**Background**
A water and power utility inspects dam faces, flooded shafts and storage ponds with its own technicians, and repairs its equipment in its own workshop. It needs a small tethered underwater inspection vehicle (ROV) that one person can launch by hand. On pond surveys the vehicle also carries the utility's water-quality sonde.

**Goals**
- Dive to 250 m in fresh or sea water; to 40 m with the sonde.
- Push at least 70 N ahead and 5 N vertically, and turn on the spot.
- Point the centre of the picture from 70° above to 70° below straight ahead, without pitching the vehicle (sonde off).
- Give at least 6,000 lumens of light ahead.
- Float neutral within 5° of level in fresh and sea water, with and without the sonde, adjusted without tools.
- Hold the sonde's sensor tips at least 200 mm below the vehicle, in unstirred water.
- Let worn seals be changed on site with hand tools, without opening the electronics.

**Constraints**
- At most 9 kg with the sonde. Without it, at most 420 mm long, and able to pass a 330 x 250 mm hatch.
- The existing surface supply delivers 75 V DC and 480 W at the vehicle, through a 9 mm tether with eight conductors.
- The vehicle is hauled out by its tether: 160 N.
- Sonde: 352 mm long, 62 mm across, neck 50 mm, 1.1 kg, with a tubular RS-485 adapter 22 mm across.
- An outlet for accessories: 12 V and 24 V, 25 W each.
- Protection IP68.
- 250 vehicles a year, at a works cost of up to €6,000 each without sonde, tether and surface supply.
- The maker has CNC machining, sheet cutting, printing and electronic assembly, and buys in mouldings, castings, forgings, sheet metal and surface treatment.

**Design reasoning**

**What the depth and the hatch ask for**

At 250 m the sea presses with 1,025 x 9.81 x 250 = 2.5 MPa. That sizes every dry wall, window and shaft seal. The hatch and the 9 kg limit keep the dry volume small, because every spare litre of air needs a kilogram of ballast. The other loads are the 160 N haul on the tether and knocks on whatever hangs below. For the sonde I take 50 N at its foot.

**Three small tubes instead of one large one**

Two ducted propellers side by side give thrust and steering. With ducts 114 mm across, their shafts stand at least 114 mm apart. One hull around both 40 mm motors would need a bore of 154 mm and displace over 3.8 litres in 205 mm of length. I use a 102 mm centre hull for electronics and camera, and a 57 mm tube on each side for a motor and a lamp. The centre hull displaces 1.7 litres, and each side tube with its lamp and tail cone about 0.6.

The hulls are turned from 6061 aluminium and anodised. Plastic would be lighter, but the motor drivers must lose their heat to the water through the wall. The round hull wall is 4.5 mm thick: 2.5 x 51 / 4.5 = 28 MPa. Flats for the fittings on top leave 3 mm and 43 MPa, or 2.5 mm and 51 MPa over the stern seal bore, plus some bending. The O-ring seats leave 1.85 mm and 69 MPa, and hole edges see about 2.5 times that, 172 MPa; bending there has to be worked out. The tapering walls of the tail cones go down to 2.3 mm, or 30 MPa. The alloy yields at about 275 MPa.

**Dry motors behind a seal that slides off**

Flooded motors need no shaft seal, but they need potted windings and protected magnets, which means specials at 250 vehicles a year. The cost aim decides for catalogue brushless motors in dry tubes, and makes the seal an easy spare. An acrylic cartridge with two lip seals and oil between them pushes into the thruster on O-rings. Take off the nut, propeller and drive pin, and it slides off over the shaft. All three thrusters share it.

- Thrust: 40 N through the 103.6 mm throat takes a jet of √(40 / (1000 x 0.0084)) = 2.2 m/s, or 44 W in the water. The motor gives 0.4 N m at 3,000 rpm, 126 W.
- Bearing: the sea pushes on the 5 mm shaft with 19.6 mm² x 2.5 MPa = 49 N. With 40 N of thrust, the stainless 695 ball bearing carries 89 N.
- Seal speed: 0.79 m/s on the main shafts and 0.94 m/s on the vertical one, against a rating of 1 m/s.

The propellers are 100 mm across and of opposite hand. Their ducts stand on four stainless struts each, and the blades clear them by almost 2 mm.

**Going up and down through the float**

One 65 mm propeller works in a 69 mm duct through the float. A second vertical thruster would control pitch, which nobody asks for. A clear splitter over the hull turns the wash outboard, where it leaves beside the side tubes through 2,200 mm². There 6.5 N needs 1.7 m/s, or 6 W of jet from a 30 W motor.

**A camera that turns at the centre of its dome**

The tilt axis passes through the centre of a 5 mm acrylic dome, so the view doesn't shift as the camera turns. Beside the 24 mm wide camera, a servo 29.7 mm long on that axis would reach 42 mm out from the middle, and the dome's inside radius is 40 mm. The servo therefore sits 38 mm behind the axis and drives through equal gears. Camera and focus servo need under 0.01 N m; the tilt servo is rated at 0.06. A second servo focuses the lens.

Hobby servos serve the cost aim, and they stay dry. Their brackets and gears are printed in PA12, since 250 sets don't repay moulds.

**Trim by the handful**

Pumped ballast would add valves and another sealed space. Instead, two hinged trays take 48 pieces of 6.35 mm square bar: 46 of stainless steel, each worth 10.7 g under water, and two of tungsten alloy, each worth 24.5 g. The tungsten pieces serve only in the sea without the sonde, and come out for the other states. With the sonde the vehicle displaces about 7.5 litres, so going from fresh water to sea takes about 190 g, or 18 pieces. A pull on a plunger opens a tray.

The float is a rotationally moulded HDPE shell filled with rigid foam. A block machined from deep-water foam would need no mould, but its material cost recurs in every vehicle.

**Hanging the sonde**

Laid along the skid, the sonde would keep its sensors close under the vehicle. I hang it upright beside the port ballast pod, raked by 8°. An acetal collar clamps its neck, and an aluminium bracket reaches over the pod to the skid plate. The 50 N at the foot acts 325 mm below the plate: 16 N m, or 0.6 kN on one M5 screw over a 28 mm lever. Foam blocks on a shelf and over the nose carry most of the kit's weight in water.

**How each family is made**

- Housings, rings, shafts and seal parts are turned. One hull ring and one dome design serve both ends.
- Domes, propellers, ducts, pods and trays are moulded, with draft, because machining each one would cost more over the years.
- Skid plate, collar and bracket are milled; retaining rings and shelf are laser cut.
- Motors, servos, camera, connectors, bearings, seals, tungsten pieces and fasteners are bought.

**Power, cables and the haul line**

All loads together take 2 x 126 W for the main motors, 30 W for the vertical one, about 50 W for the lamps, 60 W for the outlet and 12 W for the vehicle: some 405 W. That leaves 75 W for losses.

The tether's eight conductors plug into a short lead that ends in a potted block on top of the hull, so a cut jacket can't flood it. Motor and lamp leads have inline plugs in the side tubes. A steel rope takes the haul, taut while the electrical lead still has 30 mm of slack. It pulls on the skid plate and, through a bridle, on the termination's post; that leg's hold on the post isn't in the model yet. The two front screws take at most 80 N each and draw the front retaining ring against its dome; the plate's stern end pushes on the rear ring, which the hull rods hold.

**Building and mending it**

The side tubes are screwed on from inside the hull. Then come the vertical thruster, the main motors in their tail cones, termination and electronics, then camera and domes, which two long rods hold. The lamp domes close the last openings, and the vehicle is leak-tested before ducts, propellers, skid and float go on. The sonde and its foam come last. In service, a lamp comes out from the front. A main motor is unplugged through the same end and leaves with its tail cone. Neither job opens the centre hull.

**Check against the brief**

- 250 m and IP68: to be tested. Away from the holes the metal is lightly stressed, the shaft seals are rated for 50 bar and the depth sensor for 35. The float's foam must bear 2.5 MPa and the warm acrylic lamp domes 2.5 x 28 / 4 = 18 MPa: foam grade and creep are still to be settled.
- 40 m with the sonde: to be tested with the rest; the kit's foam blocks are rated for 50 m.
- Thrust: 80 N ahead and 6.5 N vertical expected; to be tested, also with the kit on, when a foam block stands under part of the port wash outlet. The main pair turns the vehicle on the spot.
- View: met. The servo travels 90° each way, and the picture's centre clears the retaining ring up to 79°, against 70° asked. The ring cuts into the picture's edge well before that. With the sonde kit on, the nose block hides the view above about 32°, and the sonde's adapter hides it below about 24°.
- Light: six LEDs of about 600 lumens in each lamp, 7,200 in all; to be tested.
- Trim: neutral in all four states by estimate, without tools; the angle is estimated for only one of them, the sea without the sonde; to be tested afloat. With steel alone, the vehicle without the sonde would float 6° bow up in the sea. For that state a dearer tungsten alloy piece of the same size stands foremost in each tray, and three steel pieces come out aft to stay neutral. That shifts 2 x 13.8 x 118 + 3 x 10.7 x 119 = 7,100 g mm towards the bow. On 6,100 g, with the centre of weight an estimated 15 to 20 mm below that of buoyancy, it lowers the bow by about 4° and leaves about 2°. Even at 50 mm it would leave less than 5°. The other three states' angles still need their own sums.
- Sensor tips: met for distance, at least 219 mm below the lowest foam block, against 200. Whether the vertical wash stirs the water there is to be tested; if so, the port outlet must turn aft.
- Seal change: met by layout; at the vertical thruster, the 19 mm cartridge comes up through a 19.5 mm hole in the splitter and the float's duct.
- Mass: 7.8 kg estimated; to be weighed.
- Size: met, 375 mm long of 420, 289 x 222 mm across for the 330 x 250 hatch.
- Supply: to be tested with everything running; the margin is thin. Motors and converters must together reach 405 / 480 = 84%, or the main pair must be throttled.
- Haul of 160 N: to be tested. The screws are lightly loaded, but part of the pull pushes the rear ring away from its dome. Whether the rods' preload keeps its O-ring closed must be calculated.
- Outlet: met, 30 W at each voltage for 25 W.
- Cost at 250 a year: not costed; the €6,000 needs quotes before release. Catalogue motors, hobby servos, shared cartridges and rings, and printed camera parts serve it.

Other weak spots are the vertical seals, which run close to their rated speed, and the lamps and motors, which may run only briefly in air. Unloaded, 60 x 75 = 4,500 rpm would take those seals to 1.18 m/s: the drivers need limits for speed and for time in air.

design.py (build123d, millimetres) builds the pieces and their assembly, and ends with product, the parts list, where each made piece names the folder of its shop programs. Its other words: bodies: what moves as one, the first standing still; joins: how the copies of a body hold; joints: a tree, each at 0 in the pose drawn; after: joints that move first; holds_by: the pair that keeps a setting, or hand, or load; stops: copies that meet at the end of a range; couples: gears, screws, belts and cables; cables: drawn only; order: each copy with the way it comes from, and how far; show: about six seconds of the product at work; yearly: how many are made in a year; spec: the ratings, loads, sizes and flows of such a product; drives: what moves each axis; tools: tool points with their payload; balances: it walks, flies, swims or balances; harnesses: wires and cables with their ends, holds and runs, cut to length. Part 1 of 4:

FILE: design.py
"""Tethered inspection submersible with three thrusters and a tilting camera, carrying a water-quality sonde."""

import functools
import math
from bisect import bisect
from itertools import accumulate

from build123d import *


# Stations (x) count aft from the middle of the main hull, heights (z) from its axis; -y is port.
# A turned outline is a list of (diameter, station); a third number is the radius of the arc that leads there.

# Threads: (major diameter, pitch)
M2, M2_5, M3, M4, M5, M6 = (2, 0.4), (2.5, 0.45), (3, 0.5), (4, 0.7), (5, 0.8), (6, 1)
NO6, NO8, BULKHEAD = (3.5, 0.794), (4.2, 0.794), (11.1, 1.27)  # #6-32 UNC, #8-32 UNC, 7/16-20 UNF
M10F, M18F, M22F, M44F, M52F = (10, 1), (18, 1), (22, 1), (44, 1), (52, 1)  # fine threads of the housings

# Main hull
HULL_D, HULL_END = 102, 102.5
HULL_BORE, HULL_SEAL_BORE = 93, 94
DECK, DECK_W, DECK_R = 49.5, 32, 6.5  # the flats on top
DECKS = [(-84, -10), (0, 101)]
SENSOR_X, LIFT_X, STUD_X = -69, -31, 16  # pressure sensor, vertical shaft, termination
DECK_PORTS = [(LIFT_X, 18.1, 22.2), (STUD_X, 11.2, 15.2)]  # station, hole, O-ring seat
SEAT_DEPTH = 1.15
SENSOR_HOLE, SENSOR_STEM = 10.2, 14
NUT_SEAT, SADDLE_WASHER_D, SADDLE_WASHER_SLOT = 42, 22, (12, 10.1, 3)  # a flat seat for the nuts in the round bore
SIDE_FLAT, SPACER_X, SPACER_FLAT = 50, -40, 50
SPACER_SCREWS, WIRE_WAY = (-12.5, 12.5), 8
DOWEL_R, DOWEL_DEPTH = 49, 5.5  # clocks each hull ring
HULL = [(95, -HULL_END), (101.4, -HULL_END), (HULL_D, 0.3 - HULL_END), (HULL_D, HULL_END - 0.3), (101.4, HULL_END), (95, HULL_END),
        (HULL_SEAL_BORE, HULL_END - 1.4), (HULL_SEAL_BORE, 90.5), (HULL_BORE, 89.5), (HULL_BORE, -89.5), (HULL_SEAL_BORE, -90.5), (HULL_SEAL_BORE, 1.4 - HULL_END)]

# Hull rings, domes, retaining rings and rods
RING_FLANGE, RING_FACE, RING_BACK = 3, 4.5, -1.5
HULL_RING = [(84, -11), (92.9, -11), (93.9, -10), (93.9, -7.8), (90, -7.8), (90, -4.5), (93.9, -4.5), (93.9, 0), (HULL_D, 0), (HULL_D, RING_FLANGE),
             (79.7, RING_FLANGE), (79.7, 4.1), (78.9, RING_FACE), (56, RING_FACE), (56, RING_BACK), (84, RING_BACK)]
RING_WINDOW_D, RING_WINDOW_W = 76, 58
DOME_GROOVE = (86, 91.4, 1.5)  # inside, outside, depth
CAMERA_SCREWS = [(-33.5, 6), (33.5, 6)]  # y, z
SINK_SCREWS = [(-32, -17), (32, -17)]
DOME_R, DOME_WALL, DOME_FLANGE, DOME_X = 45, 5, 6, 108
DOME_SEAT = HULL_END + RING_FLANGE
DOME_LAND = 2.8  # the straight foot of the flange's rim, where the gate is trimmed
RETAINER_X, RETAINER_T, RETAINER_D, RETAINER_BORE = DOME_SEAT + DOME_FLANGE, 5, 105, 90.4
ROD_R, ROD_ANGLES, ROD_L, ROD_THREAD = 56.5, (150, 330), 243, 10
RODS = [(ROD_R * math.cos(math.radians(a)), ROD_R * math.sin(math.radians(a))) for a in ROD_ANGLES]

# Side tubes and their spacers
SIDE_Y, SIDE_D, SIDE_BORE, SIDE_TUBE_FLAT = 87.5, 57, 43, 26.7
LAMP_SEAT, LAMP_SEAM, CONE_SEAM = -98, -78, 6
LAMP_THREAD, SOCKET_THREAD, SOCKET_END = (LAMP_SEAT, -88), (-2.7, -10), -13
LAMP_SOCKET, LAMP_SOCKET_END, LAMP_SPIGOT = (-97.5, -88), -85, (-88.5, -96)  # threads that hold the lamp mount
SEAL_BORE, SEAL_LAND, SEAL_ROOT = 53.3, 53.2, 51
SIDE_TUBE = [(45, LAMP_SEAT), (50.6, LAMP_SEAT), (52, -97.3), (52, LAMP_THREAD[1]), (50.4, LAMP_THREAD[1]), (50.4, -86), (52.4, -86), (SEAL_LAND, -85.3), (SEAL_LAND, -83.6), (SEAL_ROOT, -83.6),
             (SEAL_ROOT, -81.5), (SEAL_LAND, -81.5), (SEAL_LAND, LAMP_SEAM), (SIDE_D, LAMP_SEAM), (SIDE_D, 5.7), (56.4, CONE_SEAM), (54.2, CONE_SEAM), (SEAL_BORE, 4.8),
             (SEAL_BORE, -2), (52, SOCKET_THREAD[0]), (52, SOCKET_THREAD[1]), (52.4, SOCKET_THREAD[1]), (52.4, SOCKET_END), (SIDE_BORE, SOCKET_END),
             (SIDE_BORE, LAMP_SOCKET_END), (44.4, LAMP_SOCKET_END), (44.4, LAMP_SOCKET[1]), (44, LAMP_SOCKET[1]), (44, LAMP_SOCKET[0])]
TUBE_WASHER = (4.3, 7.7, 0.4)  # bore, outside, thickness
SIDE_ROOM_D, SIDE_ROOM_END = 50.4, -75  # the wall stays thick only under the spacer
SPACER_T = SIDE_Y - SIDE_TUBE_FLAT - SIDE_FLAT
SPACER_SPAN = 26.5  # between the centres of its round ends: the length of an AS568-122 O-ring laid in an oval
SLEEVE_W, SLEEVE_BORE, CORE_W, CORE_STEP_W, CORE_STEP = 20.4, 17.4, 17.3, 10.9, 2.05

# Thruster cone and nozzle
CONE_WAIST, CONE_END, SNOUT_D, SNOUT_END = 36, 96, 20, 158
CONE_THREAD, MOUNT_THREAD, CONE_FLOOR, SNOUT_ROOM = (-9.5, -3.5), (27, 34), 91, (15, 138)
CONE_ROOM = [(51, 40, 54), (48.5, 54, 65), (45.5, 65, 75), (42.5, 75, 83)]
MOTOR_FACE, MOUNT_SEAT = 28, 37
CARTRIDGE_BORE, CARTRIDGE_SEAT, BEARING_SEAT, SHAFT_WAY = 16, -9, -13, 10.5  # from the mouth of each thruster
BEARING_D, BEARING_W = 13, 4  # bearing 695
BEARING_BORE = BEARING_D + 0.03  # room for retaining compound
SNOUT_THREAD, NOZZLE_SCREW_X, NOZZLE_GROOVE = (129, 140), 104, 20.4
NOZZLE_FRONT, NOZZLE_WAIST, NOZZLE_BACK, NOZZLE_D, NOZZLE_THROAT = 169, 176, 215, 114, 103.6
NOZZLE_HUB = [(23.3, CONE_END), (41, CONE_END), (41, CONE_END + 7), (23.4, SNOUT_END), (SNOUT_D + 0.1, SNOUT_END), (SNOUT_D + 0.1, 144), (22.4, 144), (22.4, SNOUT_THREAD[1] + 1), (M22F[0], SNOUT_THREAD[1] + 1),
              (M22F[0], SNOUT_THREAD[0]), (22.1, SNOUT_THREAD[0] - 0.1), (22.1, CONE_END + 0.6)]
STRUT_FOOT, STRUT_KNEE, STRUT_END = (14.2, 101), (51.5, 165), 180  # radius, station
STRUT_D, STRUT_WALL, STRUT_BEND = 4.76, 0.9, 11  # 3/16 inch tube: a knock of 100 N moves the duct 1.65, and the blades clear it by 1.9
STRUT_BORE, STRUT_SOCKET, STRUT_CORE = 4.7, 4.72, 4.2  # the struts are pressed into hub and duct
STRUT_BOSS = [(0, NOZZLE_FRONT - 0.5), (8.4, NOZZLE_FRONT - 0.5), (9.4, NOZZLE_WAIST), (7.6, 181), (4, 183), (0, 183)]

# Drive trains; their stations count outward from the mouth of the thruster
SHAFT_D, SHAFT_TIP, SHAFT_THREAD, DRIVE_PIN_S = 5, 46.3, 38.5, 14.5
SHAFT_SHOULDER = 36.5  # the nut, at 1.2 N m, clamps the hub insert on it; the drive pin carries only torque
DRIVE_PIN_BORE, DRIVE_SLOT_L, DRIVE_SLOT_DEPTH, LOCK_WASHER_T = 2.05, 9.4, 4, 0.9  # the pin slips out once the propeller is off, and lets the cartridge pass
CLIP_GROOVE_D, CLIP_GROOVE_W = 4, 0.8  # DIN 6799 size 4
CLIP_GROOVES = (BEARING_SEAT - CLIP_GROOVE_W, CARTRIDGE_SEAT)
COUPLING_D, COUPLING_L, COUPLING_SCREW, COUPLING_SLOT, COUPLING_VEE = 12, 18, 4, (2.1, 6), 8.4
COUPLING_BORE = SHAFT_D + 0.04
COUPLING = [(COUPLING_BORE, 0), (COUPLING_D, 0), (COUPLING_D, COUPLING_L - 0.4), (COUPLING_D - 0.8, COUPLING_L), (COUPLING_BORE, COUPLING_L)]
SHAFT_TAIL, TAIL_PIN = 8.5, 13.5  # above the coupling's foot
LONG_COUPLING_S, SHORT_COUPLING_S = -120, -40
SEAL_BACKING = SHAFT_D + 0.2  # the bore behind each seal leaves its heel a gap of 0.1
CARTRIDGE = [(9.8, CARTRIDGE_SEAT), (15.1, CARTRIDGE_SEAT), (15.9, -8.6), (15.9, -7.6), (13.6, -7.6), (13.6, -5.5), (15.9, -5.5), (15.9, -4), (13.6, -4), (13.6, -1.9),
             (15.9, -1.9), (15.9, 2.5), (19, 2.5), (19, 9.3), (17.6, 10), (10.6, 10), (10, 9.5), (10, -5), (SEAL_BACKING, -5), (SEAL_BACKING, -7.8), (9.8, -7.8)]
CARTRIDGE_RINGS, LIP_SEALS, LIP_SEAL_W = (-6.55, -2.95), (-5, 6.5), 3
LANTERN_D, LANTERN_BORE, LANTERN_L, LANTERN_ROOM, LANTERN_WINDOW = 9.94, 8, 8.5, 7, 4
LANTERN = [(LANTERN_BORE, 0), (LANTERN_D, 0), (LANTERN_D, LANTERN_L), (SEAL_BACKING, LANTERN_L), (SEAL_BACKING, LANTERN_ROOM), (LANTERN_BORE, LANTERN_ROOM)]
INSERT_D, INSERT_COLLAR, INSERT_FOOT, HUB_FOOT, HUB_TOP, HUB_D = 9, 11.5, 12, 17.5, 39.5, 13.5
PROP_INSERT = [(5.1, INSERT_FOOT), (INSERT_COLLAR, INSERT_FOOT), (INSERT_COLLAR, HUB_FOOT), (INSERT_D, HUB_FOOT), (INSERT_D, HUB_TOP), (4.2, HUB_TOP), (4.2, SHAFT_SHOULDER), (5.1, SHAFT_SHOULDER)]
PROP_NUT_AF, PROP_NUT_HEX, PROP_NUT_H, PROP_NUT_THREAD = 11.11, 5.5, 12.5, 7.3  # 7/16 inch across flats
PROP_D, PROP_PITCH, LIFT_PROP_D, LIFT_PROP_PITCH, BLADE_S = 100, 75, 65, 45, 29.5
BLADE = [(3, -4, 2.4, 4.6), (8, -10, 4, 4.4), (14, -13, 6, 3.8), (20, -14, 9, 3.3), (28, -13.5, 14, 2.8), (36, -11, 21, 2.3), (44, -6.5, 29, 1.9), (51, 0, 36, 1.7)]  # out, leading edge, trailing edge, thickness
MOTOR_D, MOTOR_L, MOTOR_PCD, MOTOR_PILOT, MOTOR_SCREW_SINK = 40, 60, 25, 13, 3.5
MOUNT_NOTCH_R, MOUNT_NOTCH_W, MOUNT_NOTCH_DEPTH = 20, 4, 1.5  # for a peg spanner that slides over the motor
MOTOR_MOUNT = [(13.7, MOTOR_FACE), (43.4, MOTOR_FACE), (44, MOTOR_FACE + 0.3), (44, MOUNT_SEAT - 0.7), (42.6, MOUNT_SEAT), (13.05, MOUNT_SEAT), (13.05, MOTOR_FACE + 0.4)]

# Vertical thruster
LIFT_MOUTH, LIFT_HEX_AF, LIFT_HEX_TOP, LIFT_STEM, LIFT_THREAD = 60, 31.75, 56, 39, 47.5  # 1-1/4 inch across flats
LIFT_MOTOR_FACE, LIFT_MOTOR_D, LIFT_MOTOR_L, LIFT_MOTOR_SCREWS = 14, 35, 22, (-14, 14)
ADAPTER_D, ADAPTER_THREAD, ADAPTER_SCREW_SEAT, SHIELD_SCREW_Z = 38, 37, 30, 19
SHIELD = [(0, -11.5), (41.6, -11.5), (41.6, 23), (39, 23), (38.3, 22.4), (38.3, -10), (0, -10)]

# Lamps
LAMP_TIP, LAMP_SKIRT, LAMP_SKIRT_D, LAMP_D, LAMP_WALL = -160, -103.5, 59.5, 56, 4
DOME_THREAD = (-87, -98.3)
LAMP_BOARD_X, LAMP_BOARD_D, LED_R, LED_COUNT, LAMP_SCREW_R = -101, 44, 13, 6, 18
LAMP_BOARD_T, LAMP_PAD_T, LAMP_PAD_GAP, LAMP_WIRE_WAY = 0.8, 0.5, 0.4, 14
LAMP_MOUNT = [(LAMP_WIRE_WAY, LAMP_BOARD_X), (49.4, LAMP_BOARD_X), (50, -100.7), (50, LAMP_SEAT), (42.4, LAMP_SEAT), (42.4, LAMP_SPIGOT[1]), (44, LAMP_SPIGOT[1]), (44, -89.2),
              (42.6, LAMP_SPIGOT[0]), (39, LAMP_SPIGOT[0]), (39, -94), (LAMP_WIRE_WAY + 1, -94), (LAMP_WIRE_WAY, -94.5)]
REFLECTOR_D, REFLECTOR_BORE, REFLECTOR_T, REFLECTOR_CUP = 43, 12, 4, (7.5, 12.1)

# Termination, accessory port and float stud; heights above the deck
POST_W, POST_H, BASE_H, LEAD_H, PORT_H = 20.6, 35.5, 6.5, 29.5, 15  # the post takes a 13/16 inch spanner
BLOCK_L, SOCKET_L, PLUG_L, PORT_SECTION = 44, 40, 35, (27, 17)
STUD_H, TETHER_D = 53.5, 9
STEM_BORE, STEM_DEPTH, STEM_THREAD, STUD_THREAD = 7, 33, (-15.5, -2.5), 42
STEM_FLATS = 10  # key the stem to its saddle washer
PENETRATOR = [(STEM_BORE, STEM_THREAD[0]), (9.3, STEM_THREAD[0]), (11.1, STEM_THREAD[0] + 1), (11.1, 0), (20, 0), (20, 3), (16, 3), (16, 8), (14, 8), (14, 11), (16, 11), (16, 38), (15, 38.5), (10, 38.5), (10, 53),
              (9, STUD_H), (6, STUD_H), (6, STUD_THREAD), (5, STUD_THREAD), (5, 38), (0, 38), (0, 35.1), (STEM_BORE, STEM_DEPTH)]
CHANNEL_D, JACKET_END = 6, 24  # the wires' ways from lead and port into the stem, potted afterwards
POTTING_D, SOCKET_TAIL = 11, 8  # the resin surrounds 20 of the jacket, and the tail of the socket
PORT_PINS = [(4 * k, 2.5) for k in range(-2, 3)] + [(4 * k + 2, -2.5) for k in range(-2, 2)]

# Splitter
SPLITTER_T, SPLITTER_HOLES = 1, [(LIFT_X, 19.5), (STUD_X, 15.9)]  # it is pushed onto the stud's collar
SPLITTER_ARCH = [(0, 52.5), (20, 48.5), (40, 36.5), (60, 31), (78, 29.3), (87.5, 28.6), (96, 27.3), (104, 23.6), (110, 19)]
SPLITTER_PLAN = [(-73, 104), (49, 104), (49, 96), (26, 35)]

# Float: rows of (station, from, to, bottom, top, fullness above and below, height of the widest line); the wings' stations count outboard
FLOAT_WALL = 2
SPINE = [(-110, -10, 10, 57, 70, (2.5, 2.5), 63), (-107, -23, 23, 53, 80, (3, 3), 62), (-99, -36, 36, 48, 90, (3, 4), 62), (-85, -47, 47, 44, 100, (3.5, 4), 62),
         (-60, -59, 59, 44, 107, (4.5, 4), 63), (-30, -65, 65, 46, 111, (5.5, 4), 64), (0, -65, 65, 48, 113, (6, 4), 64), (40, -61, 61, 50, 115, (6, 4), 65),
         (95, -54, 54, 59, 118, (6, 5), 68), (120, -51, 51, 63, 119, (6, 5), 78), (140, -48, 48, 70, 120, (6, 5), 84), (160, -42, 42, 75, 120, (6, 5), 88),
         (171, -31, 31, 79, 119, (5, 4), 92), (175, -21, 21, 82, 117, (4, 3), 97), (176, -16, 16, 85, 116, (2.5, 2.5), 100)]
WING = [(0, -72, 114, 24, 90, (4.5, 3), 70), (30, -72, 113, 24, 88, (4.5, 3), 69), (52, -73, 108, 20, 83, (4.5, 3), 65), (75, -74, 92, 14, 71, (4.5, 4), 48),
        (100, -75, 72, 10, 56, (4.5, 5), 28), (118, -75, 56, 10, 46, (4.5, 6), 18), (128, -74, 42, 11, 41, (4, 5), 18), (132, -69, 18, 12, 36, (3, 3), 20), (133, -58, -8, 16, 29, (2, 2), 22)]
BELLY = [(0, 57), (20, 53), (40, 41), (60, 33.5), (78, 30.6), (87.5, 29.7), (96, 28.5), (104, 25.2), (113, 16), (118, 0)]  # y, z: it sits on the splitter over both side tubes
WASH = [(0, 72), (30, 66), (60, 51), (87.5, 43.5), (104, 39), (117, 30), (124, 18), (127, 0)]  # roof of the channel that leads the vertical wash outboard and down
WASH_AFT = [(0, 63), (30, 54), (60, 45), (87.5, 42), (103, 37.5), (114, 28.5), (120, 17), (122, 0)]
WASH_X = (-60, 4, 41)  # it fans out aft: the two outlets have 2200 mm2, where 6.5 N take a jet of 1.7 m/s
TUNNEL = [(-12, 30), (-12, 88), (125, 88), (185, 70), (185, 30)]  # x, z: room for the termination and its leads
SENSOR_ROOM = [(-98, 30), (-98, 69), (-50, 69), (-50, 30)]
DUCT_D, SCREW_FLOOR, LANYARD_X = 69, 107, -88
SLEEVE_HOLE = 12.5  # drilled to size after moulding
FLOAT_SLEEVE = [(10.1, STUD_H - 8), (12, STUD_H - 8), (12, SCREW_FLOOR - DECK - 0.5), (11, SCREW_FLOOR - DECK), (6.4, SCREW_FLOOR - DECK), (6.4, STUD_H), (10.1, STUD_H)]
RECESS_D, RECESS_DEPTH, RECESSES = 44, 10, [(61, 114), (132, 117)]  # station, height of the cover's seat
TAIL_X, TAIL_Z, FILL_HOLE = 176, 100.5, 20
RECESS_COVER = [(0, 0), (36, 0), (36, -7), (42, -7), (43, -6.4), (43, -5.2), (40.2, -5.2), (40.2, -2.5), (43, -2.5), (43, 0), (46.5, 0), (46.5, 1.2), (50, 1.2), (50, 2.6), (49.2, 3), (0, 3)]

# Skid and ballast pods
SKID_TOP, SKID_T, SKID_W, SKID_NECK = -58, 10, 110, 50
SKID_BOTTOM = SKID_TOP - SKID_T
SKID_PLAN = [(-RETAINER_X, SKID_NECK / 2), (-90, SKID_NECK / 2), (-70, SKID_W / 2), (81, SKID_W / 2), (100, SKID_NECK / 2), (RETAINER_X, SKID_NECK / 2)]
SKID_SCREWS = [(-8, -63), (8, -63)]
SKID_THREAD, SUPPORT_PILOT, POD_PILOT = 15, 7.6, 16  # depths
RELIEF_X, CLAMPS_X, CLAMP_FEET = 87, (-77, 39), (-8, 8)
RELIEF_INSERT_D = 6.35
ACCESSORY_HOLES = [(x, y) for x in (*CLAMPS_X, -52, -44, 47, 66, RELIEF_X) for y in CLAMP_FEET] + [(-56 + 19 * k, 0) for k in range(7)]
SUPPORTS_X, SUPPORT_T, SUPPORT_SCREWS, SUPPORT_SEAT = (-45, 45), 10, (-22, 22), -52
SUPPORT = [(55, SKID_TOP), (55, -45), (82, -38), (82, -20), (66, -20), (55, -27), (50, -32)]  # y, z
POD_Y, POD_W, POD_TOP, POD_BOTTOM, POD_NOSE, POD_STERN, POD_SCREW_Z = 64, 18, -46, -86, -134, 150, -52
POD_WALL, POD_RIB, POD_CORNER = 3, 7, 1.4
TRAY_W, TRAY_TOP, TRAY_BOTTOM, TRAY_NOSE, TRAY_END = 12, -59, -100, -125, 129
TRAY_RIM, TRAY_HEEL = -69.5, 4.8  # the weights stand 10 above the rim, for finger and thumb
POD_HINGE, POD_PIN, TRAY_FEET, TRAY_DRAINS = (134, -70), (-68, -77), (-48, 42), (-118, -58, -38, 32, 52, 122)
POD_RIBS = [*[(x, POD_RIB) for x in SUPPORTS_X], (POD_PIN[0], POD_WALL)]  # station, thickness
LATCH_D, LATCH_BOSS, LATCH_SEAT, LATCH_TRAVEL = 8, 7, 9, 5
WEIGHT_W, WEIGHT_L, WEIGHT_PITCH, WEIGHT_FLOOR = 6.35, 38, 10, -97.5  # 1/4 inch square bar
WEIGHTS_X = [POD_PIN[0] + WEIGHT_PITCH * k for k in range(-5, 20) if k]  # the full set; with the sonde, steel in the foremost 35 places trims it neutral in the sea, 17 to starboard in fresh water
TUNGSTEN_X, *STEEL_X = WEIGHTS_X  # tungsten serves in the sea without the sonde, where steel alone leaves the bow 6 degrees up; three steel pieces then come out aft
POCKET_W, POCKET_CORNER, POCKET_PAD = 8.1, 1.1, (4.8, 0.4)  # each weight stands on a low pad (across, high), clear of the round corners
TRAY_SWING = 60
TRAY_FOOT = [(0, -2), (8, -2), (9, -1), (15, -0.85), (15, 0.9), (0, 1.2)]
TRAY_WEB, TRAY_WEB_T = [(-6, -22), (4, -18), (11, -13), (15.5, -9), (10, 0.5), (3, 8), (-6, 8)], 4.5  # about the hinge

# Boards and heat sink
BOARD_T, PAD_T, PAD_GAP = 1.6, 1, 0.8
POWER_Z, POWER_PLAN = -10, [(-8, 41), (90, 41), (90, 27), (126, 27)]
POWER_SCREWS = [(x, y) for x in (14, 85) for y in (-36.5, 36.5)]
SINK_TOP, SINK_BOTTOM, SINK_R, SINK_X, SINK_POST, SINK_PAD = -14, -20, 46.4, (0, 90), 6.4, (24, 75, 78)  # pad: from, to, width
CPU_Z, CPU_X, CPU_W = -23, (-6, 78), 60
CPU_SCREWS = [(x, y) for x in (12, 72) for y in (-25, 25)]
COMPASS_Z, COMPASS_X, COMPASS_W, COMPASS_POST = -26.6, (108, 125), 44, 15
COMPASS_SCREWS = [(114, -17.5), (114, 17.5)]
DESICCANT_X, LEAK_X, LEAK_TOP = 48, 78, -43

# Plugs between the boards: the net on each pin
LINK_PINS = "+12V +12V GND GND GND DRIVE_BUS DIM VOLTS SDA SCL RS485_A RS485_B VIDEO_P VIDEO_N".split()
RIBBON_PINS = "+12V +12V +12V GND GND GND TILT FOCUS GND VIDEO".split()
I2C_PINS = "+3V3 SCL SDA GND".split()
TETHER_POWER, TETHER_SIGNALS = "+75V_IN GND +24V AUX_12V".split(), LINK_PINS[-4:]

# Camera; stations count aft from the tilt axis
CHEEK_Y, CHEEK_T, BASE_END, BASE_TOP, BASE_BOTTOM = 25.3, 3.2, 52, 26, -27
TILT_MODULE, TILT_TEETH, TILT_SERVO_Y, TILT_GEAR_Y = 1, 38, 9.8, (21.5, 24.8)
TILT_PIN_BORE, TILT_BEARING, TILT_PIN_L = 2.95, 3.3, 12
BOSS_D, BOSS_L, GEAR_BORE, GEAR_BORE_L = 4.6, 6, 4.7, 2.6
TILT_SERVO_U = TILT_MODULE * TILT_TEETH
FOCUS_MODULE, FOCUS_RING_TEETH, FOCUS_PINION_TEETH = 0.8, 31, 18
FOCUS_SERVO_Z = FOCUS_MODULE * (FOCUS_RING_TEETH + FOCUS_PINION_TEETH) / 2
CRADLE_FRONT, CAMERA_FRONT, CAMERA_BACK, CAMERA_W, LENS_D = -7, -4, 8, 24, 14
CAMERA_HOLES = [(-9, -9), (9, 9)]
LINK_BOARD_U, LINK_BOARD_W, LINK_SCREWS = (27, 53), 56, [(44, -24), (44, 24)]
SERVO_L, SERVO_W, SERVO_EARS, SERVO_EAR_T, SERVO_MID, SERVO_HOLES = 22.8, 12.2, 32.3, 2.5, -5.3, (-19.2, 8.6)
SERVO_UP, SERVO_DOWN, SERVO_COLLAR, SERVO_TIP, SERVO_SPLINE = 6.8, 15.9, 10.8, 13.8, 4.8

# Survey kit
SONDE_TOP, SONDE_RAKE, SONDE_L, SONDE_D, SONDE_NECK = (-136, -104, -31), 8, 352, 62, 50
SONDE_LEAD = (-16, 0, 3.6)  # where the cable leaves the plug, from the sonde's top
COLLAR_TOP, SHELF_TOP, SHELF_T = POD_TOP + 0.5, -75, 12
COLLAR_MIDDLE, COLLAR_FACE = (COLLAR_TOP + SHELF_TOP) / 2, -POD_Y - POD_W / 2 - 0.5
COLLAR_NOSE, COLLAR_SLIT, COLLAR_PILOT, PINCH_LUG = -181, 2, 15, 12
COLLAR_SCREWS, COLLAR_SCREW_SEAT, SHELF_SCREWS, PINCH_X = [(-102, -80.5), (-90, -80.5), (-90, -106)], -68, [(-90, -93), (-160, -81)], -174.5
STOP_RING_BORE, STOP_RING_D, STOP_RING_L, STOP_RING_SEAT = 50.2, 55, 28, -40.1  # between collar and the sonde's shoulder; the seat counts from the sonde's top
BRACKET = [(-51, -19), (-85, -19), (-85, -42), (-108, -73), (-108, -85), (-96, -112), (-83, -112), (-83, -78), (-51, -56)]
BRACKET_TOP, BRACKET_FOOT, BRACKET_RISER, BRACKET_SCREWS = COLLAR_TOP + 8, SKID_TOP + 9, (-54.5, -41), [(-56.5, -47.5), (-56.5, -25), (-79, -26)]
SHELF = [(-224, -62), (-200, -104), (-135, -144), (-80, -158), (-20, -162), (-10, -94), (-10, -81), (-62, -81), (-80, -75), (-142, -75), (-190, -48)]
SHELF_TIE, SHELF_TIE_HOLE = (-200, -96), (-195.5, -93.5)  # where the sonde's cable is tied down
SIDE_BLOCK, SIDE_BLOCK_AT = (58, 70, 38), (-53, -118)  # the blocks are PVC foam of 0.1 g/cm3, for 50 m: the kit surveys ponds
NOSE_BLOCK, NOSE_BLOCK_AT, NOSE_BLOCK_YAW = (100, 54, 36), (-171, 6, 92), -16
CORD_D, CORD_HOLE_X, TIE_X = 5, -12, 28
LINK_D, LINK_Z, LINK_X = 22, -85, (-186, 62)
CLAMP_W, CLAMP_L, CLAMP_GAP, CLAMP_SCREWS = 38, 20, 1, (-15, 15)
SADDLE_SEAT, CAP_SEAT = 13.5, -8.5  # under the screw heads
TETHER_PLUG_AT, TETHER_WAY, BOOT_END = (310, -70, -15), (0.94, -0.21, -0.26), 165
SNAP_EYE, SNAP_L, SNAP_W, SNAP_LEAN = (0, 13, 150), 48, 14, 12
ROPE_FORK, ROPE_RING_R, ROPE_SLEEVE = (178, 0, -8), 9, 16

# The vehicle floats with the foot of the sonde on z = 0.
DRAUGHT = -SONDE_TOP[2] + (SONDE_L - 6) * math.cos(math.radians(SONDE_RAKE)) + (SONDE_D / 2 - 6) * math.sin(math.radians(SONDE_RAKE)) + 6

UP, HANGING = (Align.CENTER, Align.CENTER, Align.MIN), (Align.CENTER, Align.CENTER, Align.MAX)
AFT, FORE, STARBOARD, PORT, DOWN = Rot(0, 90, 0), Rot(0, -90, 0), Rot(-90, 0, 0), Rot(90, 0, 0), Rot(180, 0, 0)  # where a piece's z points
ABOUT_X = Plane((0, 0, 0), x_dir=(0, 0, 1), z_dir=(0, 1, 0))


# ---------------------------------------------------------------- outlines


def half_section(outline, plane=Plane.XZ):
    """The face that a turned outline encloses."""
    with BuildSketch(plane) as face:
        with BuildLine():
            for a, b in zip(outline, outline[1:] + outline[:1]):
                if len(b) > 2:
                    RadiusArc((a[0] / 2, a[1]), (b[0] / 2, b[1]), b[2])
                else:
                    Line((a[0] / 2, a[1]), (b[0] / 2, b[1]))
        make_face()
    return face.sketch


def both_sides(half):
    """A plan from its starboard half."""
    return [(x, -y) for x, y in half] + half[::-1]


def thruster_mouth(mouth):
    """The seats of seal cartridge and bearing, from the mouth inward."""
    return [(17, mouth), (CARTRIDGE_BORE, mouth - 1.2), (CARTRIDGE_BORE, mouth + CARTRIDGE_SEAT), (BEARING_D + 0.6, mouth + CARTRIDGE_SEAT),
            (BEARING_BORE, mouth + CARTRIDGE_SEAT - 0.3), (BEARING_BORE, mouth + BEARING_SEAT), (SHAFT_WAY, mouth + BEARING_SEAT)]


def arch(half, x, grow=0):
    """What lies under a symmetric curve through (y, z), at station x; grow lifts the curve square to itself."""
    curve = Edge.make_spline([Vector(-y, z) for y, z in half[:0:-1]] + [Vector(y, z) for y, z in half])
    curve = Edge.make_spline([curve @ (k / 40) + (curve % (k / 40)).rotate(Axis.Z, 90) * grow for k in range(41)], parameters=list(range(41)))
    a, b = curve @ 0, curve @ 1
    return Plane.YZ.offset(x) * Face(Wire([curve, *Wire.make_polygon([b, (b.X, -40), (a.X, -40), a], close=False).edges()]))


def spur_gear(module, teeth, plane, first=0, backlash=0.35):
    """Involute teeth of 20 degrees; the first one points along the plane's x, turned on by so many pitches."""
    pitch = module * teeth / 2
    base, root, tip = pitch * math.cos(math.radians(20)), pitch - 1.25 * module, pitch + module
    involute = lambda r: math.tan(math.acos(min(base / r, 1))) - math.acos(min(base / r, 1))
    half = lambda r: (math.pi * module / 2 - backlash / 2) / (2 * pitch) + involute(pitch) - involute(r)
    spot = lambda r, k, side: Vector(r, 0).rotate(Axis.Z, 360 * (k + first) / teeth + side * math.degrees(half(r)))
    radii = [root + (tip - root) * k / 4 for k in range(5)]
    with BuildSketch(plane) as gear:
        with BuildLine():
            for k in range(teeth):
                Spline([spot(r, k, -1) for r in radii])
                Line(spot(tip, k, -1), spot(tip, k, 1))
                Spline([spot(r, k, 1) for r in radii])
                Line(spot(root, k, 1), spot(root, k + 1, -1))
        make_face()
    return gear.sketch


def on_helix(out, across, pitch):
    return Vector(out, across, BLADE_S + pitch * math.atan2(across, out) / math.tau)


def blade_section(out, lead, trail, thick, pitch):
    """A lens-shaped cut through a blade that lies on a helix of that pitch."""
    spots = [(lead + (trail - lead) * k / 8, 0.4 + (thick / 2 - 0.4) * math.sin(math.pi * (k / 8) ** 0.85)) for k in range(9)]
    face, back = ([on_helix(out, y, pitch) + (0, 0, side * h) for y, h in spots] for side in (1, -1))
    sides = [Edge.make_spline(points, parameters=list(range(9))) for points in (face, back[::-1])]
    return Wire([sides[0], Edge.make_line(face[-1], back[-1]), sides[1], Edge.make_line(back[0], face[0])])


def section(x, y0, y1, z0, z1, n, mid, slope):
    """The outline across X at x: y0 to y1 wide at height mid, z0 to z1 high; n (above, below) is 2 for an ellipse and 6 for nearly square."""
    y, half, edges = (y0 + y1) / 2, (y1 - y0) / 2, []
    for high, power in zip((z1 - mid, z0 - mid), n):
        lean = min(slope * abs(high), 0.6 * half)
        turns = [k * math.pi / 400 for k in range(401)]
        rise = [abs(math.sin(t)) ** (2 / power) if 0 < k < 400 else 0 for k, t in enumerate(turns)]
        fine = [Vector(x, y + (half - lean * r) * math.copysign(abs(math.cos(t)) ** (2 / power), math.cos(t)), mid + high * r) for t, r in zip(turns, rise)]
        run = [0, *accumulate((b - a).length for a, b in zip(fine, fine[1:]))]
        spots = [(bisect(run, s := run[-1] * k / 16) - 1, s) for k in range(1, 16)]
        points = [fine[0], *(fine[i] + (fine[i + 1] - fine[i]) * ((s - run[i]) / (run[i + 1] - run[i])) for i, s in spots), fine[-1]]
        ways = [Vector(0, -lean, way * high).normalized() * (run[-1] / 16) for way in (1, -1)]
        edges.append(Edge.make_spline(points, ways, parameters=list(range(17)), scale=False))
    return Wire(edges)


def even(rows, count):
    """Rows at even steps, on curves that pass through the given ones and never overshoot them."""
    flat = [(*r[:5], *r[5], r[6]) for r in rows]
    steps = [math.hypot(b[0] - a[0], max(abs(v - u) for u, v in zip(a[1:5], b[1:5]))) for a, b in zip(flat, flat[1:])]
    rates = [[(v - u) / h for u, v in zip(a, b)] for a, b, h in zip(flat, flat[1:], steps)]
    slopes = [rates[0], *([2 * p * q / (p + q) if p * q > 0 else 0 for p, q in zip(a, b)] for a, b in zip(rates, rates[1:])), rates[-1]]
    out = []
    for i in range(count):
        s, k = i * sum(steps) / (count - 1), 0
        while k < len(steps) - 1 and s > steps[k]:
            s, k = s - steps[k], k + 1
        t, h = s / steps[k], steps[k]
        r = [(1 + 2 * t) * (1 - t) ** 2 * a + t * (1 - t) ** 2 * h * p + t * t * (3 - 2 * t) * b + t * t * (t - 1) * h * q for a, b, p, q in zip(flat[k], flat[k + 1], slopes[k], slopes[k + 1])]
        out.append((*r[:5], (r[5], r[6]), r[7]))
    return out


def shrunk(rows, wall):
    """The rows of the room that a wall leaves inside."""
    fine, first, last = even(rows, 600), rows[0][0] + wall, rows[-1][0] - wall
    out = []
    for row in [r for r in fine if first <= r[0] <= last]:
        near = [(r, math.sqrt(wall**2 - (r[0] - row[0]) ** 2)) for r in fine if abs(r[0] - row[0]) < wall]
        out.append((row[0], *(max(r[i] + d for r, d in near) if i % 2 else min(r[i] - d for r, d in near) for i in range(1, 5)), *row[5:]))
    return out


def flowing(rows, draft, wall=0, at=Plane.XY, count=32):
    """A smooth solid along X through rows (x, y0, y1, z0, z1, n, mid); with wall, the room inside it."""
    rows = shrunk(rows, wall) if wall else rows
    return Solid.make_loft([at * section(*r, math.tan(math.radians(draft))) for r in even(rows, count)])


# ---------------------------------------------------------------- pressure hull


def make_main_hull():
    with BuildPart() as hull:
        revolve(half_section(HULL, ABOUT_X), Axis.X)
        with BuildSketch(Plane.XY.offset(DECK)):
            for front, back in DECKS:
                with Locations(((front + back) / 2, 0)):
                    RectangleRounded(back - front, DECK_W, DECK_R)
        extrude(amount=5, mode=Mode.SUBTRACT)
        for x, hole, seat in DECK_PORTS:
            with Locations((x, 0, DECK)):
                CounterBoreHole(hole / 2, seat / 2, SEAT_DEPTH, 10)
        with Locations((SENSOR_X, 0, DECK)):
            Hole(SENSOR_HOLE / 2, 10)
        for side in (PORT, STARBOARD):
            with Locations(side * Pos(SPACER_X, 0, SIDE_FLAT)):
                Box(SPACER_FLAT, 30, 5, align=UP, mode=Mode.SUBTRACT)
                Hole(WIRE_WAY / 2, 10)
                with Locations(*[(x, 0) for x in SPACER_SCREWS]):
                    Hole(4.5 / 2, 10)
        with Locations(Pos(HULL_END, 0, -DOWEL_R) * AFT, Pos(-HULL_END, 0, -DOWEL_R) * FORE):
            Hole(1, DOWEL_DEPTH + 1.5)
    return hull.part


def ring_window():
    with BuildSketch(Plane.YZ) as window:
        Circle(RING_WINDOW_D / 2)
        Rectangle(RING_WINDOW_W, HULL_D, mode=Mode.INTERSECT)
        fillet(window.vertices(), 4.5)
    return window.sketch


def make_hull_ring():
    with BuildPart() as ring:
        revolve(half_section(HULL_RING, ABOUT_X), Axis.X)
        extrude(ring_window(), 10, both=True, mode=Mode.SUBTRACT)
        with BuildSketch(Plane.YZ.offset(RING_FLANGE)):
            Circle(DOME_GROOVE[1] / 2)
            Circle(DOME_GROOVE[0] / 2, mode=Mode.SUBTRACT)
        extrude(amount=-DOME_GROOVE[2], mode=Mode.SUBTRACT)
        for places, d in ((CAMERA_SCREWS, M3[0]), (SINK_SCREWS, 3.4), ([(0, -DOWEL_R)], 2.2)):
            with Locations(*[Pos(RING_FACE, y, z) * AFT for y, z in places]):
                Hole(d / 2, RING_FACE - RING_BACK)
    return ring.part


def make_main_dome():
    centre, inside = DOME_X - DOME_SEAT, DOME_R - DOME_WALL
    shoulder = 2 * math.sqrt(DOME_R**2 - (DOME_FLANGE - centre) ** 2)
    with BuildPart() as dome:
        revolve(half_section([(2 * inside + 0.1, 0), (HULL_D, 0), (HULL_D, DOME_LAND), (HULL_D - 0.3, DOME_FLANGE), (shoulder, DOME_FLANGE), (0, centre + DOME_R, -DOME_R),
                              (0, centre + inside), (2 * inside, centre, inside)]), Axis.Z)
    return dome.part


def retainer_outline():
    with BuildSketch() as outline:
        Circle(RETAINER_D / 2)
        with Locations(*RODS):
            Circle(6.5)
        with Locations((0, SKID_BOTTOM)):
            RectangleRounded(SKID_NECK, 40, 2, align=(Align.CENTER, Align.MIN))
        fillet([v for v in outline.vertices() if abs(math.hypot(v.X, v.Y) - RETAINER_D / 2) < 0.01 and abs(v.Y) > 1], 8)
        Circle(RETAINER_BORE / 2, mode=Mode.SUBTRACT)
    return outline.sketch


def make_retaining_ring():
    with BuildPart() as ring:
        extrude(retainer_outline(), RETAINER_T)
        with Locations(*RODS):
            Hole(4.5 / 2)
        with Locations(*SKID_SCREWS):
            Hole(5 / 2)
    return ring.part


def make_hull_rod():
    with BuildPart() as rod:
        Cylinder(NO8[0] / 2, ROD_L)
        chamfer(rod.edges().filter_by(GeomType.CIRCLE), 0.5)
    return rod.part


def make_saddle_washer():
    """Its crown lies in the hull's bore, which keeps it from turning."""
    with BuildPart() as washer:
        with BuildSketch(Plane.XY.offset(NUT_SEAT)):
            Circle(SADDLE_WASHER_D / 2)
            RectangleRounded(*SADDLE_WASHER_SLOT, mode=Mode.SUBTRACT)
        extrude(amount=DECK - NUT_SEAT)
        Cylinder(HULL_BORE / 2, 2 * SADDLE_WASHER_D, rotation=(0, 90, 0), mode=Mode.INTERSECT)
    return washer.part


def side_room():
    with BuildSketch(Plane.YZ.offset(SOCKET_END)) as room:
        Circle(SIDE_ROOM_D / 2)
        with Locations((SIDE_BORE / 2 + 0.2, 0)):
            Rectangle(10, SIDE_D, align=(Align.MIN, Align.CENTER), mode=Mode.SUBTRACT)
        fillet(room.vertices(), 11)
    return room.sketch


def make_side_tube():
    with BuildPart() as tube:
        revolve(half_section(SIDE_TUBE, ABOUT_X), Axis.X)
        extrude(side_room(), SIDE_ROOM_END - SOCKET_END, mode=Mode.SUBTRACT)
        with Locations(STARBOARD * Pos(SPACER_X, 0, SIDE_TUBE_FLAT)):
            Box(SPACER_FLAT, 30, 5, align=UP, mode=Mode.SUBTRACT)
            Hole(WIRE_WAY / 2, 10)
            with Locations(*[(x, 0) for x in SPACER_SCREWS]):
                Hole(NO8[0] / 2, 10)
    return tube.part


def make_outer_spacer():
    with BuildPart() as sleeve:
        with BuildSketch():
            SlotCenterToCenter(SPACER_SPAN, SLEEVE_W)
            SlotCenterToCenter(SPACER_SPAN, SLEEVE_BORE, mode=Mode.SUBTRACT)
        extrude(amount=SPACER_T)
    return sleeve.part


def make_inner_spacer():
    """With the outer spacer it forms an O-ring groove at each end."""
    with BuildPart() as core:
        with BuildSketch():
            SlotCenterToCenter(SPACER_SPAN, CORE_STEP_W)
        extrude(amount=SPACER_T)
        with BuildSketch(Plane.XY.offset(CORE_STEP)):
            SlotCenterToCenter(SPACER_SPAN, CORE_W)
        extrude(amount=SPACER_T - 2 * CORE_STEP)
        Hole(WIRE_WAY / 2)
        with Locations(*[(x, 0) for x in SPACER_SCREWS]):
            Hole(4.5 / 2)
    return core.part


# ---------------------------------------------------------------- thrusters


def cone_outline():
    tip, relief = CONE_THREAD
    spigot = [(47, tip), (50.6, tip), (52, tip + 0.7), (52, relief), (50.4, relief), (50.4, -1.5), (52.4, -1.5), (SEAL_LAND, -0.8), (SEAL_LAND, 0.7), (SEAL_ROOT, 0.7),
              (SEAL_ROOT, 2.8), (SEAL_LAND, 2.8), (SEAL_LAND, CONE_SEAM), (56.4, CONE_SEAM), (SIDE_D, 6.3)]
    root, (runout, start), (front, back) = M22F[0], SNOUT_THREAD, (NOZZLE_SCREW_X - 2.2, NOZZLE_SCREW_X + 2.2)
    snout = [(root, CONE_END), (root, front), (NOZZLE_GROOVE, front), (NOZZLE_GROOVE, back), (root, back), (root, runout - 3), (NOZZLE_GROOVE, runout - 3), (NOZZLE_GROOVE, runout), (root, runout),
             (root, start), (SNOUT_D, start + 1), (SNOUT_D, SNOUT_END - 0.4), (SNOUT_D - 0.8, SNOUT_END)]
    steps = [(d, x) for d, *ends in CONE_ROOM for x in ends][::-1]
    room = [(SHAFT_WAY, SNOUT_ROOM[1]), SNOUT_ROOM, (SNOUT_ROOM[0], CONE_FLOOR), (39, CONE_FLOOR), (39, steps[0][1]), *steps, (39, steps[-1][1]), (39, MOUNT_SEAT), (44.4, MOUNT_SEAT), (44.4, MOUNT_THREAD[1]),
            (44, MOUNT_THREAD[1]), (44, MOUNT_THREAD[0]), (47, MOUNT_THREAD[0] - 1.5)]
    return [*spigot, (SIDE_D, CONE_WAIST), (42, CONE_END, -244), *snout, *thruster_mouth(SNOUT_END), *room]


def make_thruster_cone():
    with BuildPart() as cone:
        revolve(half_section(cone_outline()), Axis.Z)
    return cone.part


def make_motor_mount():
    with BuildPart() as mount:
        revolve(half_section(MOTOR_MOUNT), Axis.Z)
        with Locations((0, 0, MOUNT_SEAT)):
            with PolarLocations(MOTOR_PCD / 2, 4):
                CounterBoreHole(3.4 / 2, 3, MOTOR_SCREW_SINK)
        with BuildSketch(Plane.XY.offset(MOTOR_FACE)):
            with PolarLocations(MOUNT_NOTCH_R + 3, 2, 45):
                SlotCenterToCenter(6, MOUNT_NOTCH_W)
        extrude(amount=MOUNT_NOTCH_DEPTH, mode=Mode.SUBTRACT)
    return mount.part


def make_coupling():
    """Set screw on the motor shaft's flat; the vee turns the propeller shaft's cross pin into the slot."""
    with BuildPart() as coupling:
        revolve(half_section(COUPLING), Axis.Z)
        with Locations((0, 0, COUPLING_L)):
            Box(2 * COUPLING_D, *COUPLING_SLOT, align=HANGING, mode=Mode.SUBTRACT)
            Box(2 * COUPLING_D, *[COUPLING_VEE / math.sqrt(2)] * 2, rotation=(45, 0, 0), mode=Mode.SUBTRACT)
        with Locations(Pos(0, 0, COUPLING_SCREW) * AFT):
            Cylinder(M3[0] / 2, COUPLING_D, align=UP, mode=Mode.SUBTRACT)
    return coupling.part


def shaft_outline(coupling):
    tail = coupling + SHAFT_TAIL
    grooves = [point for s in CLIP_GROOVES for point in ((SHAFT_D, s), (CLIP_GROOVE_D, s), (CLIP_GROOVE_D, s + CLIP_GROOVE_W), (SHAFT_D, s + CLIP_GROOVE_W))]
    return [(0, tail), (SHAFT_D - 1, tail), (SHAFT_D, tail + 0.5), *grooves, (SHAFT_D, SHAFT_SHOULDER), (M4[0], SHAFT_SHOULDER), (M4[0], SHAFT_TIP - 0.5), (M4[0] - 1, SHAFT_TIP), (0, SHAFT_TIP)]


def propeller_shaft(coupling):
    with BuildPart() as shaft:
        revolve(half_section(shaft_outline(coupling)), Axis.Z)
        for s, d in ((DRIVE_PIN_S, DRIVE_PIN_BORE), (coupling + TAIL_PIN, 2)):
            with Locations(Pos(0, 0, s) * AFT):
                Hole(d / 2)
    return shaft.part


def make_horizontal_shaft():
    return propeller_shaft(LONG_COUPLING_S)


def make_vertical_shaft():
    return propeller_shaft(SHORT_COUPLING_S)


def make_seal_cartridge():
    """Its head gives the fingers an edge to pull on."""
    with BuildPart() as cartridge:
        revolve(half_section(CARTRIDGE), Axis.Z)
    return cartridge.part


def make_seal_lantern():
    """Keeps the two lip seals apart and backs the outer one; the oil shows through its windows."""
    with BuildPart() as lantern:
        revolve(half_section(LANTERN), Axis.Z)
        with Locations(Pos(0, 0, LANTERN_ROOM / 2) * AFT):
            Hole(LANTERN_WINDOW / 2)
    return lantern.part


def make_seal_oil():
    """Filled round a pin of the shaft's size, before lantern and outer seal go in; the shaft pushes that pin out."""
    with BuildPart() as oil:
        Cylinder(LANTERN_BORE / 2, LANTERN_ROOM, align=UP)
        Hole(SEAL_BACKING / 2)
    return oil.part


def make_hub_insert():
    with BuildPart() as insert:
        revolve(half_section(PROP_INSERT), Axis.Z)
        with BuildSketch(Plane.XY.offset(INSERT_FOOT)):  # blind slot that traps the drive pin
            SlotOverall(DRIVE_SLOT_L, COUPLING_SLOT[0])
        extrude(amount=DRIVE_SLOT_DEPTH, mode=Mode.SUBTRACT)
    return insert.part


def propeller_body(diameter, pitch, hand):
    size = diameter / PROP_D
    blade = Solid.make_loft([blade_section(out * size, lead * size, trail * size, thick * math.sqrt(size), pitch) for out, lead, trail, thick in BLADE])
    with BuildPart() as prop:
        revolve(half_section([(0, HUB_FOOT), (HUB_D, HUB_FOOT), (HUB_D + 0.3, BLADE_S), (HUB_D + 0.1, HUB_TOP), (0, HUB_TOP)], Plane.XZ.rotated((0, 0, 55))), Axis.Z)
        with PolarLocations(0, 3):
            add(blade)
        Cylinder(diameter / 2, 2 * HUB_TOP, align=UP, rotation=(0, 0, 70), mode=Mode.INTERSECT)
        if hand < 0:
            mirror(about=Plane.XZ, mode=Mode.REPLACE)
    return prop.part


def propeller(diameter, pitch, hand=1):
    with BuildPart() as prop:
        add(propeller_body(diameter, pitch, hand))
        Hole(INSERT_D / 2, 2 * HUB_TOP)
    return prop.part


def make_starboard_propeller():
    return propeller(PROP_D, PROP_PITCH)


def make_port_propeller():
    return propeller(PROP_D, PROP_PITCH, -1)


def make_vertical_propeller():
    return propeller(LIFT_PROP_D, LIFT_PROP_PITCH)


def propeller_nut_outline():
    return [(M4[0], 0), (PROP_NUT_AF, 0), (13, 0.6), (13, PROP_NUT_HEX - 0.7), (10.6, PROP_NUT_HEX), (10.6, PROP_NUT_H - 5.3), (0, PROP_NUT_H, -5.3),
            (0, PROP_NUT_THREAD + 2.3), (3.3, PROP_NUT_THREAD + 1.3), (3.3, PROP_NUT_THREAD), (M4[0], PROP_NUT_THREAD)]


def make_propeller_nut():
    with BuildPart() as nut:
        revolve(half_section(propeller_nut_outline()), Axis.Z)
        with BuildSketch():
            RegularPolygon(PROP_NUT_AF / 2, 6, major_radius=False)
        extrude(amount=2 * PROP_NUT_H, mode=Mode.INTERSECT)
    return nut.part


def nozzle_moulding():
    """The duct, with a cored boss inside its lip for each strut."""
    outside, throat = NOZZLE_D / 2, NOZZLE_THROAT / 2
    with BuildPart() as nozzle:
        with BuildSketch(Plane.XZ):
            with BuildLine():
                lip = (outside - 2.3, NOZZLE_FRONT)
                for r, back in ((outside, throat + 2.8), (throat, throat + 1.2)):
                    Bezier(lip, (r + 0.04 * (lip[0] - r), NOZZLE_FRONT), (r, NOZZLE_WAIST))
                    Bezier((r, NOZZLE_WAIST), (r + 0.2 * (back - r), NOZZLE_WAIST + 20), (back, NOZZLE_BACK))
                Line((throat + 2.8, NOZZLE_BACK), (throat + 1.2, NOZZLE_BACK))
            make_face()
        revolve(axis=Axis.Z)
        boss = revolve(half_section(STRUT_BOSS), Axis.Z, mode=Mode.PRIVATE)
        with PolarLocations(STRUT_KNEE[0], 4, 45):
            add(boss)
        with Locations((0, 0, STRUT_END)):
            with PolarLocations(STRUT_KNEE[0], 4, 45):
                Cone(STRUT_CORE / 2 + 0.15, STRUT_CORE / 2, STRUT_END - STRUT_KNEE[1], align=HANGING, mode=Mode.SUBTRACT)
    return nozzle.part


def make_nozzle():
    with BuildPart() as nozzle:
        add(nozzle_moulding())
        with Locations((0, 0, STRUT_END)):
            with PolarLocations(STRUT_KNEE[0], 4, 45):
                Cylinder(STRUT_SOCKET / 2, STRUT_END - STRUT_KNEE[1], align=HANGING, mode=Mode.SUBTRACT)
    return nozzle.part


def strut_foot():
    """z runs up the strut, which lies in the XZ plane."""
    foot, knee = (Vector(r, 0, x) for r, x in (STRUT_FOOT, STRUT_KNEE))
    return Plane(foot, x_dir=(0, 1, 0), z_dir=knee - foot)

def make_nozzle_strut():
    with BuildPart() as strut:
        with BuildLine(Plane.XZ) as way:
            FilletPolyline(STRUT_FOOT, STRUT_KNEE, (STRUT_KNEE[0], STRUT_END), radius=STRUT_BEND)
        with BuildSketch(strut_foot()):
            Circle(STRUT_D / 2)
            Circle(STRUT_D / 2 - STRUT_WALL, mode=Mode.SUBTRACT)
        sweep(path=way.line)
    return strut.part


def make_nozzle_hub():
    """Screws over the cone's snout up to its shoulder; a set screw locks it."""
    with BuildPart() as hub:
        revolve(half_section(NOZZLE_HUB, Plane.YZ), Axis.Z)
        with PolarLocations(0, 4, 45):
            with Locations(strut_foot()):
                Cylinder(STRUT_BORE / 2, 30, align=UP, mode=Mode.SUBTRACT)
        with Locations(Pos(0, 0, NOZZLE_SCREW_X) * AFT):
            Cylinder(M4[0] / 2, 25, align=UP, mode=Mode.SUBTRACT)
    return hub.part


def vertical_mount_outline():
    return [(SHAFT_WAY, LIFT_STEM), (16.6, LIFT_STEM), (M18F[0], LIFT_STEM + 0.7), (M18F[0], DECK), (36, DECK), (36, LIFT_HEX_TOP - 1.2), (LIFT_HEX_AF - 0.5, LIFT_HEX_TOP),
            (24, LIFT_HEX_TOP), (24, LIFT_MOUTH - 0.6), (22.8, LIFT_MOUTH), *thruster_mouth(LIFT_MOUTH)]


def make_vertical_mount():
    with BuildPart() as mount:
        revolve(half_section(vertical_mount_outline()), Axis.Z)
        with BuildSketch():
            RegularPolygon(LIFT_HEX_AF / 2, 6, major_radius=False)
        extrude(amount=2 * LIFT_MOUTH, mode=Mode.INTERSECT)
    return mount.part


def adapter_outline():
    return [(13.7, LIFT_MOTOR_FACE), (ADAPTER_D - 1, LIFT_MOTOR_FACE), (ADAPTER_D, 14.5), (ADAPTER_D, HULL_BORE / 2 + 0.5), (M18F[0], HULL_BORE / 2 + 0.5), (M18F[0], ADAPTER_THREAD),
            (16.9, ADAPTER_THREAD), (16.9, 20), (13.05, 20), (13.05, 14.4)]


def make_vertical_adapter():
    """The mount's nut: its crown lies in the hull's bore, which keeps it from turning."""
    with BuildPart() as adapter:
        revolve(half_section(adapter_outline()), Axis.Z)
        Cylinder(HULL_BORE / 2, 2 * ADAPTER_D, rotation=(0, 90, 0), mode=Mode.INTERSECT)
        with Locations(*[(x, 0, ADAPTER_SCREW_SEAT) for x in LIFT_MOTOR_SCREWS]):
            Cylinder(3, 30, align=UP, mode=Mode.SUBTRACT)
            Hole(3.4 / 2)
        with Locations(*[Pos(0, 0, SHIELD_SCREW_Z) * side * Pos(0, 0, ADAPTER_D / 2) for side in (PORT, STARBOARD)]):
            Hole(M3[0] / 2, 6)
            Hole(2.5 / 2, 8)
    return adapter.part


def make_motor_shield():
    with BuildPart() as shield:
        revolve(half_section(SHIELD), Axis.Z)
        with Locations(Pos(0, 0, SHIELD_SCREW_Z) * PORT):
            Hole(3.4 / 2)
        with Locations((20, 0, 8.5)):
            Box(8, 9, 20, align=UP, mode=Mode.SUBTRACT)  # the leads leave aft
    return shield.part


def splitter_form(grow=0):
    """A tent from the hull's crown to both side tubes, raised over seal, pressure sensor and termination post."""
    with BuildPart() as form:
        extrude(arch(SPLITTER_ARCH, -90, grow), 150, dir=(1, 0, 0))
        with Locations((LIFT_X, 0, 40)):
            Cone(29 + 1.2 * grow, 12 + 0.5 * grow, 27 + grow, align=UP)
        with Locations((SENSOR_X, 0, 42)):
            Cone(17 + grow, 10 + 0.6 * grow, 20 + grow, align=UP)
        for z, w, front in ((44, 31, -1), (DECK + POST_H + grow, 23, 4)):
            with BuildSketch(Plane.XY.offset(z)):
                with Locations((front - grow, 0)):
                    RectangleRounded(45 - 2 * front, w + 2 * grow, 5 + grow, align=(Align.MIN, Align.CENTER))
        loft()
        fillet(form.edges().group_by(Axis.Z)[-1], 1.5 + grow)
    return form.part


def make_splitter():
    with BuildPart() as splitter:
        add(splitter_form(SPLITTER_T))
        with BuildSketch():
            Polygon(*both_sides(SPLITTER_PLAN), align=None)
        extrude(amount=100, both=True, mode=Mode.INTERSECT)
        add(splitter_form(), mode=Mode.SUBTRACT)
        for x, d in SPLITTER_HOLES:
            with Locations((x, 0, 70)):
                Hole(d / 2, 25)
    return splitter.part


# ---------------------------------------------------------------- lamps


def lamp_ogive(inset=0):
    """The lamp dome's outside; with inset, the room inside it."""
    r, tip = LAMP_D / 2 - inset, LAMP_TIP + inset
    skirt = [(r + 0.5, LAMP_SEAM)] if inset else [(LAMP_SKIRT_D / 2, LAMP_SEAM), (LAMP_SKIRT_D / 2 - 0.3, LAMP_SKIRT + 1.5)]
    with BuildPart() as ogive:
        with BuildSketch(Plane.XZ):
            with BuildLine():
                Bezier((r, LAMP_SKIRT), (r - 0.5, (LAMP_SKIRT + tip) / 2), (0.45 * r, tip), (0, tip))
                Polyline((0, tip), (0, LAMP_SEAM), *skirt, (r, LAMP_SKIRT))
            make_face()
        revolve(axis=Axis.Z)
    return ogive.part


def lamp_dome_socket():
    return [(54.2, LAMP_SEAM), (SEAL_BORE, -79.2), (SEAL_BORE, -86.3), (52, DOME_THREAD[0]), (52, DOME_THREAD[1]), (52.4, DOME_THREAD[1]), (52.4, -101.3), (47, -101.3)]


def make_lamp_dome():
    with BuildPart() as dome:
        add(lamp_ogive())
        add(lamp_ogive(LAMP_WALL), mode=Mode.SUBTRACT)
        revolve(half_section(lamp_dome_socket() + [(47, LAMP_SEAM)]), Axis.Z, mode=Mode.SUBTRACT)
    return dome.part


def make_lamp_mount():
    with BuildPart() as mount:
        revolve(half_section(LAMP_MOUNT), Axis.Z)
        with Locations((0, 0, LAMP_BOARD_X)):
            with PolarLocations(LAMP_SCREW_R, 2, 90):
                Hole(M2_5[0] / 2, 8)
    return mount.part


def make_lamp_pad():
    """Self-adhesive, 3 W/m K: joins the whole back of the lamp board to its mount."""
    with BuildPart() as pad:
        Cylinder(LAMP_BOARD_D / 2, LAMP_PAD_T, align=UP)
        Hole(LAMP_WIRE_WAY / 2)
        with PolarLocations(LAMP_SCREW_R, 2, 90):
            Hole(3 / 2)
    return pad.part


def make_reflector():
    with BuildPart() as reflector:
        Cylinder(REFLECTOR_D / 2, REFLECTOR_T, align=UP)
        with PolarLocations(LED_R, LED_COUNT):
            Cone(REFLECTOR_CUP[0] / 2, REFLECTOR_CUP[1] / 2, REFLECTOR_T, align=UP, mode=Mode.SUBTRACT)
        Hole(REFLECTOR_BORE / 2)
        with PolarLocations(LAMP_SCREW_R, 2, 90):
            Hole(2.7 / 2)
    return reflector.part
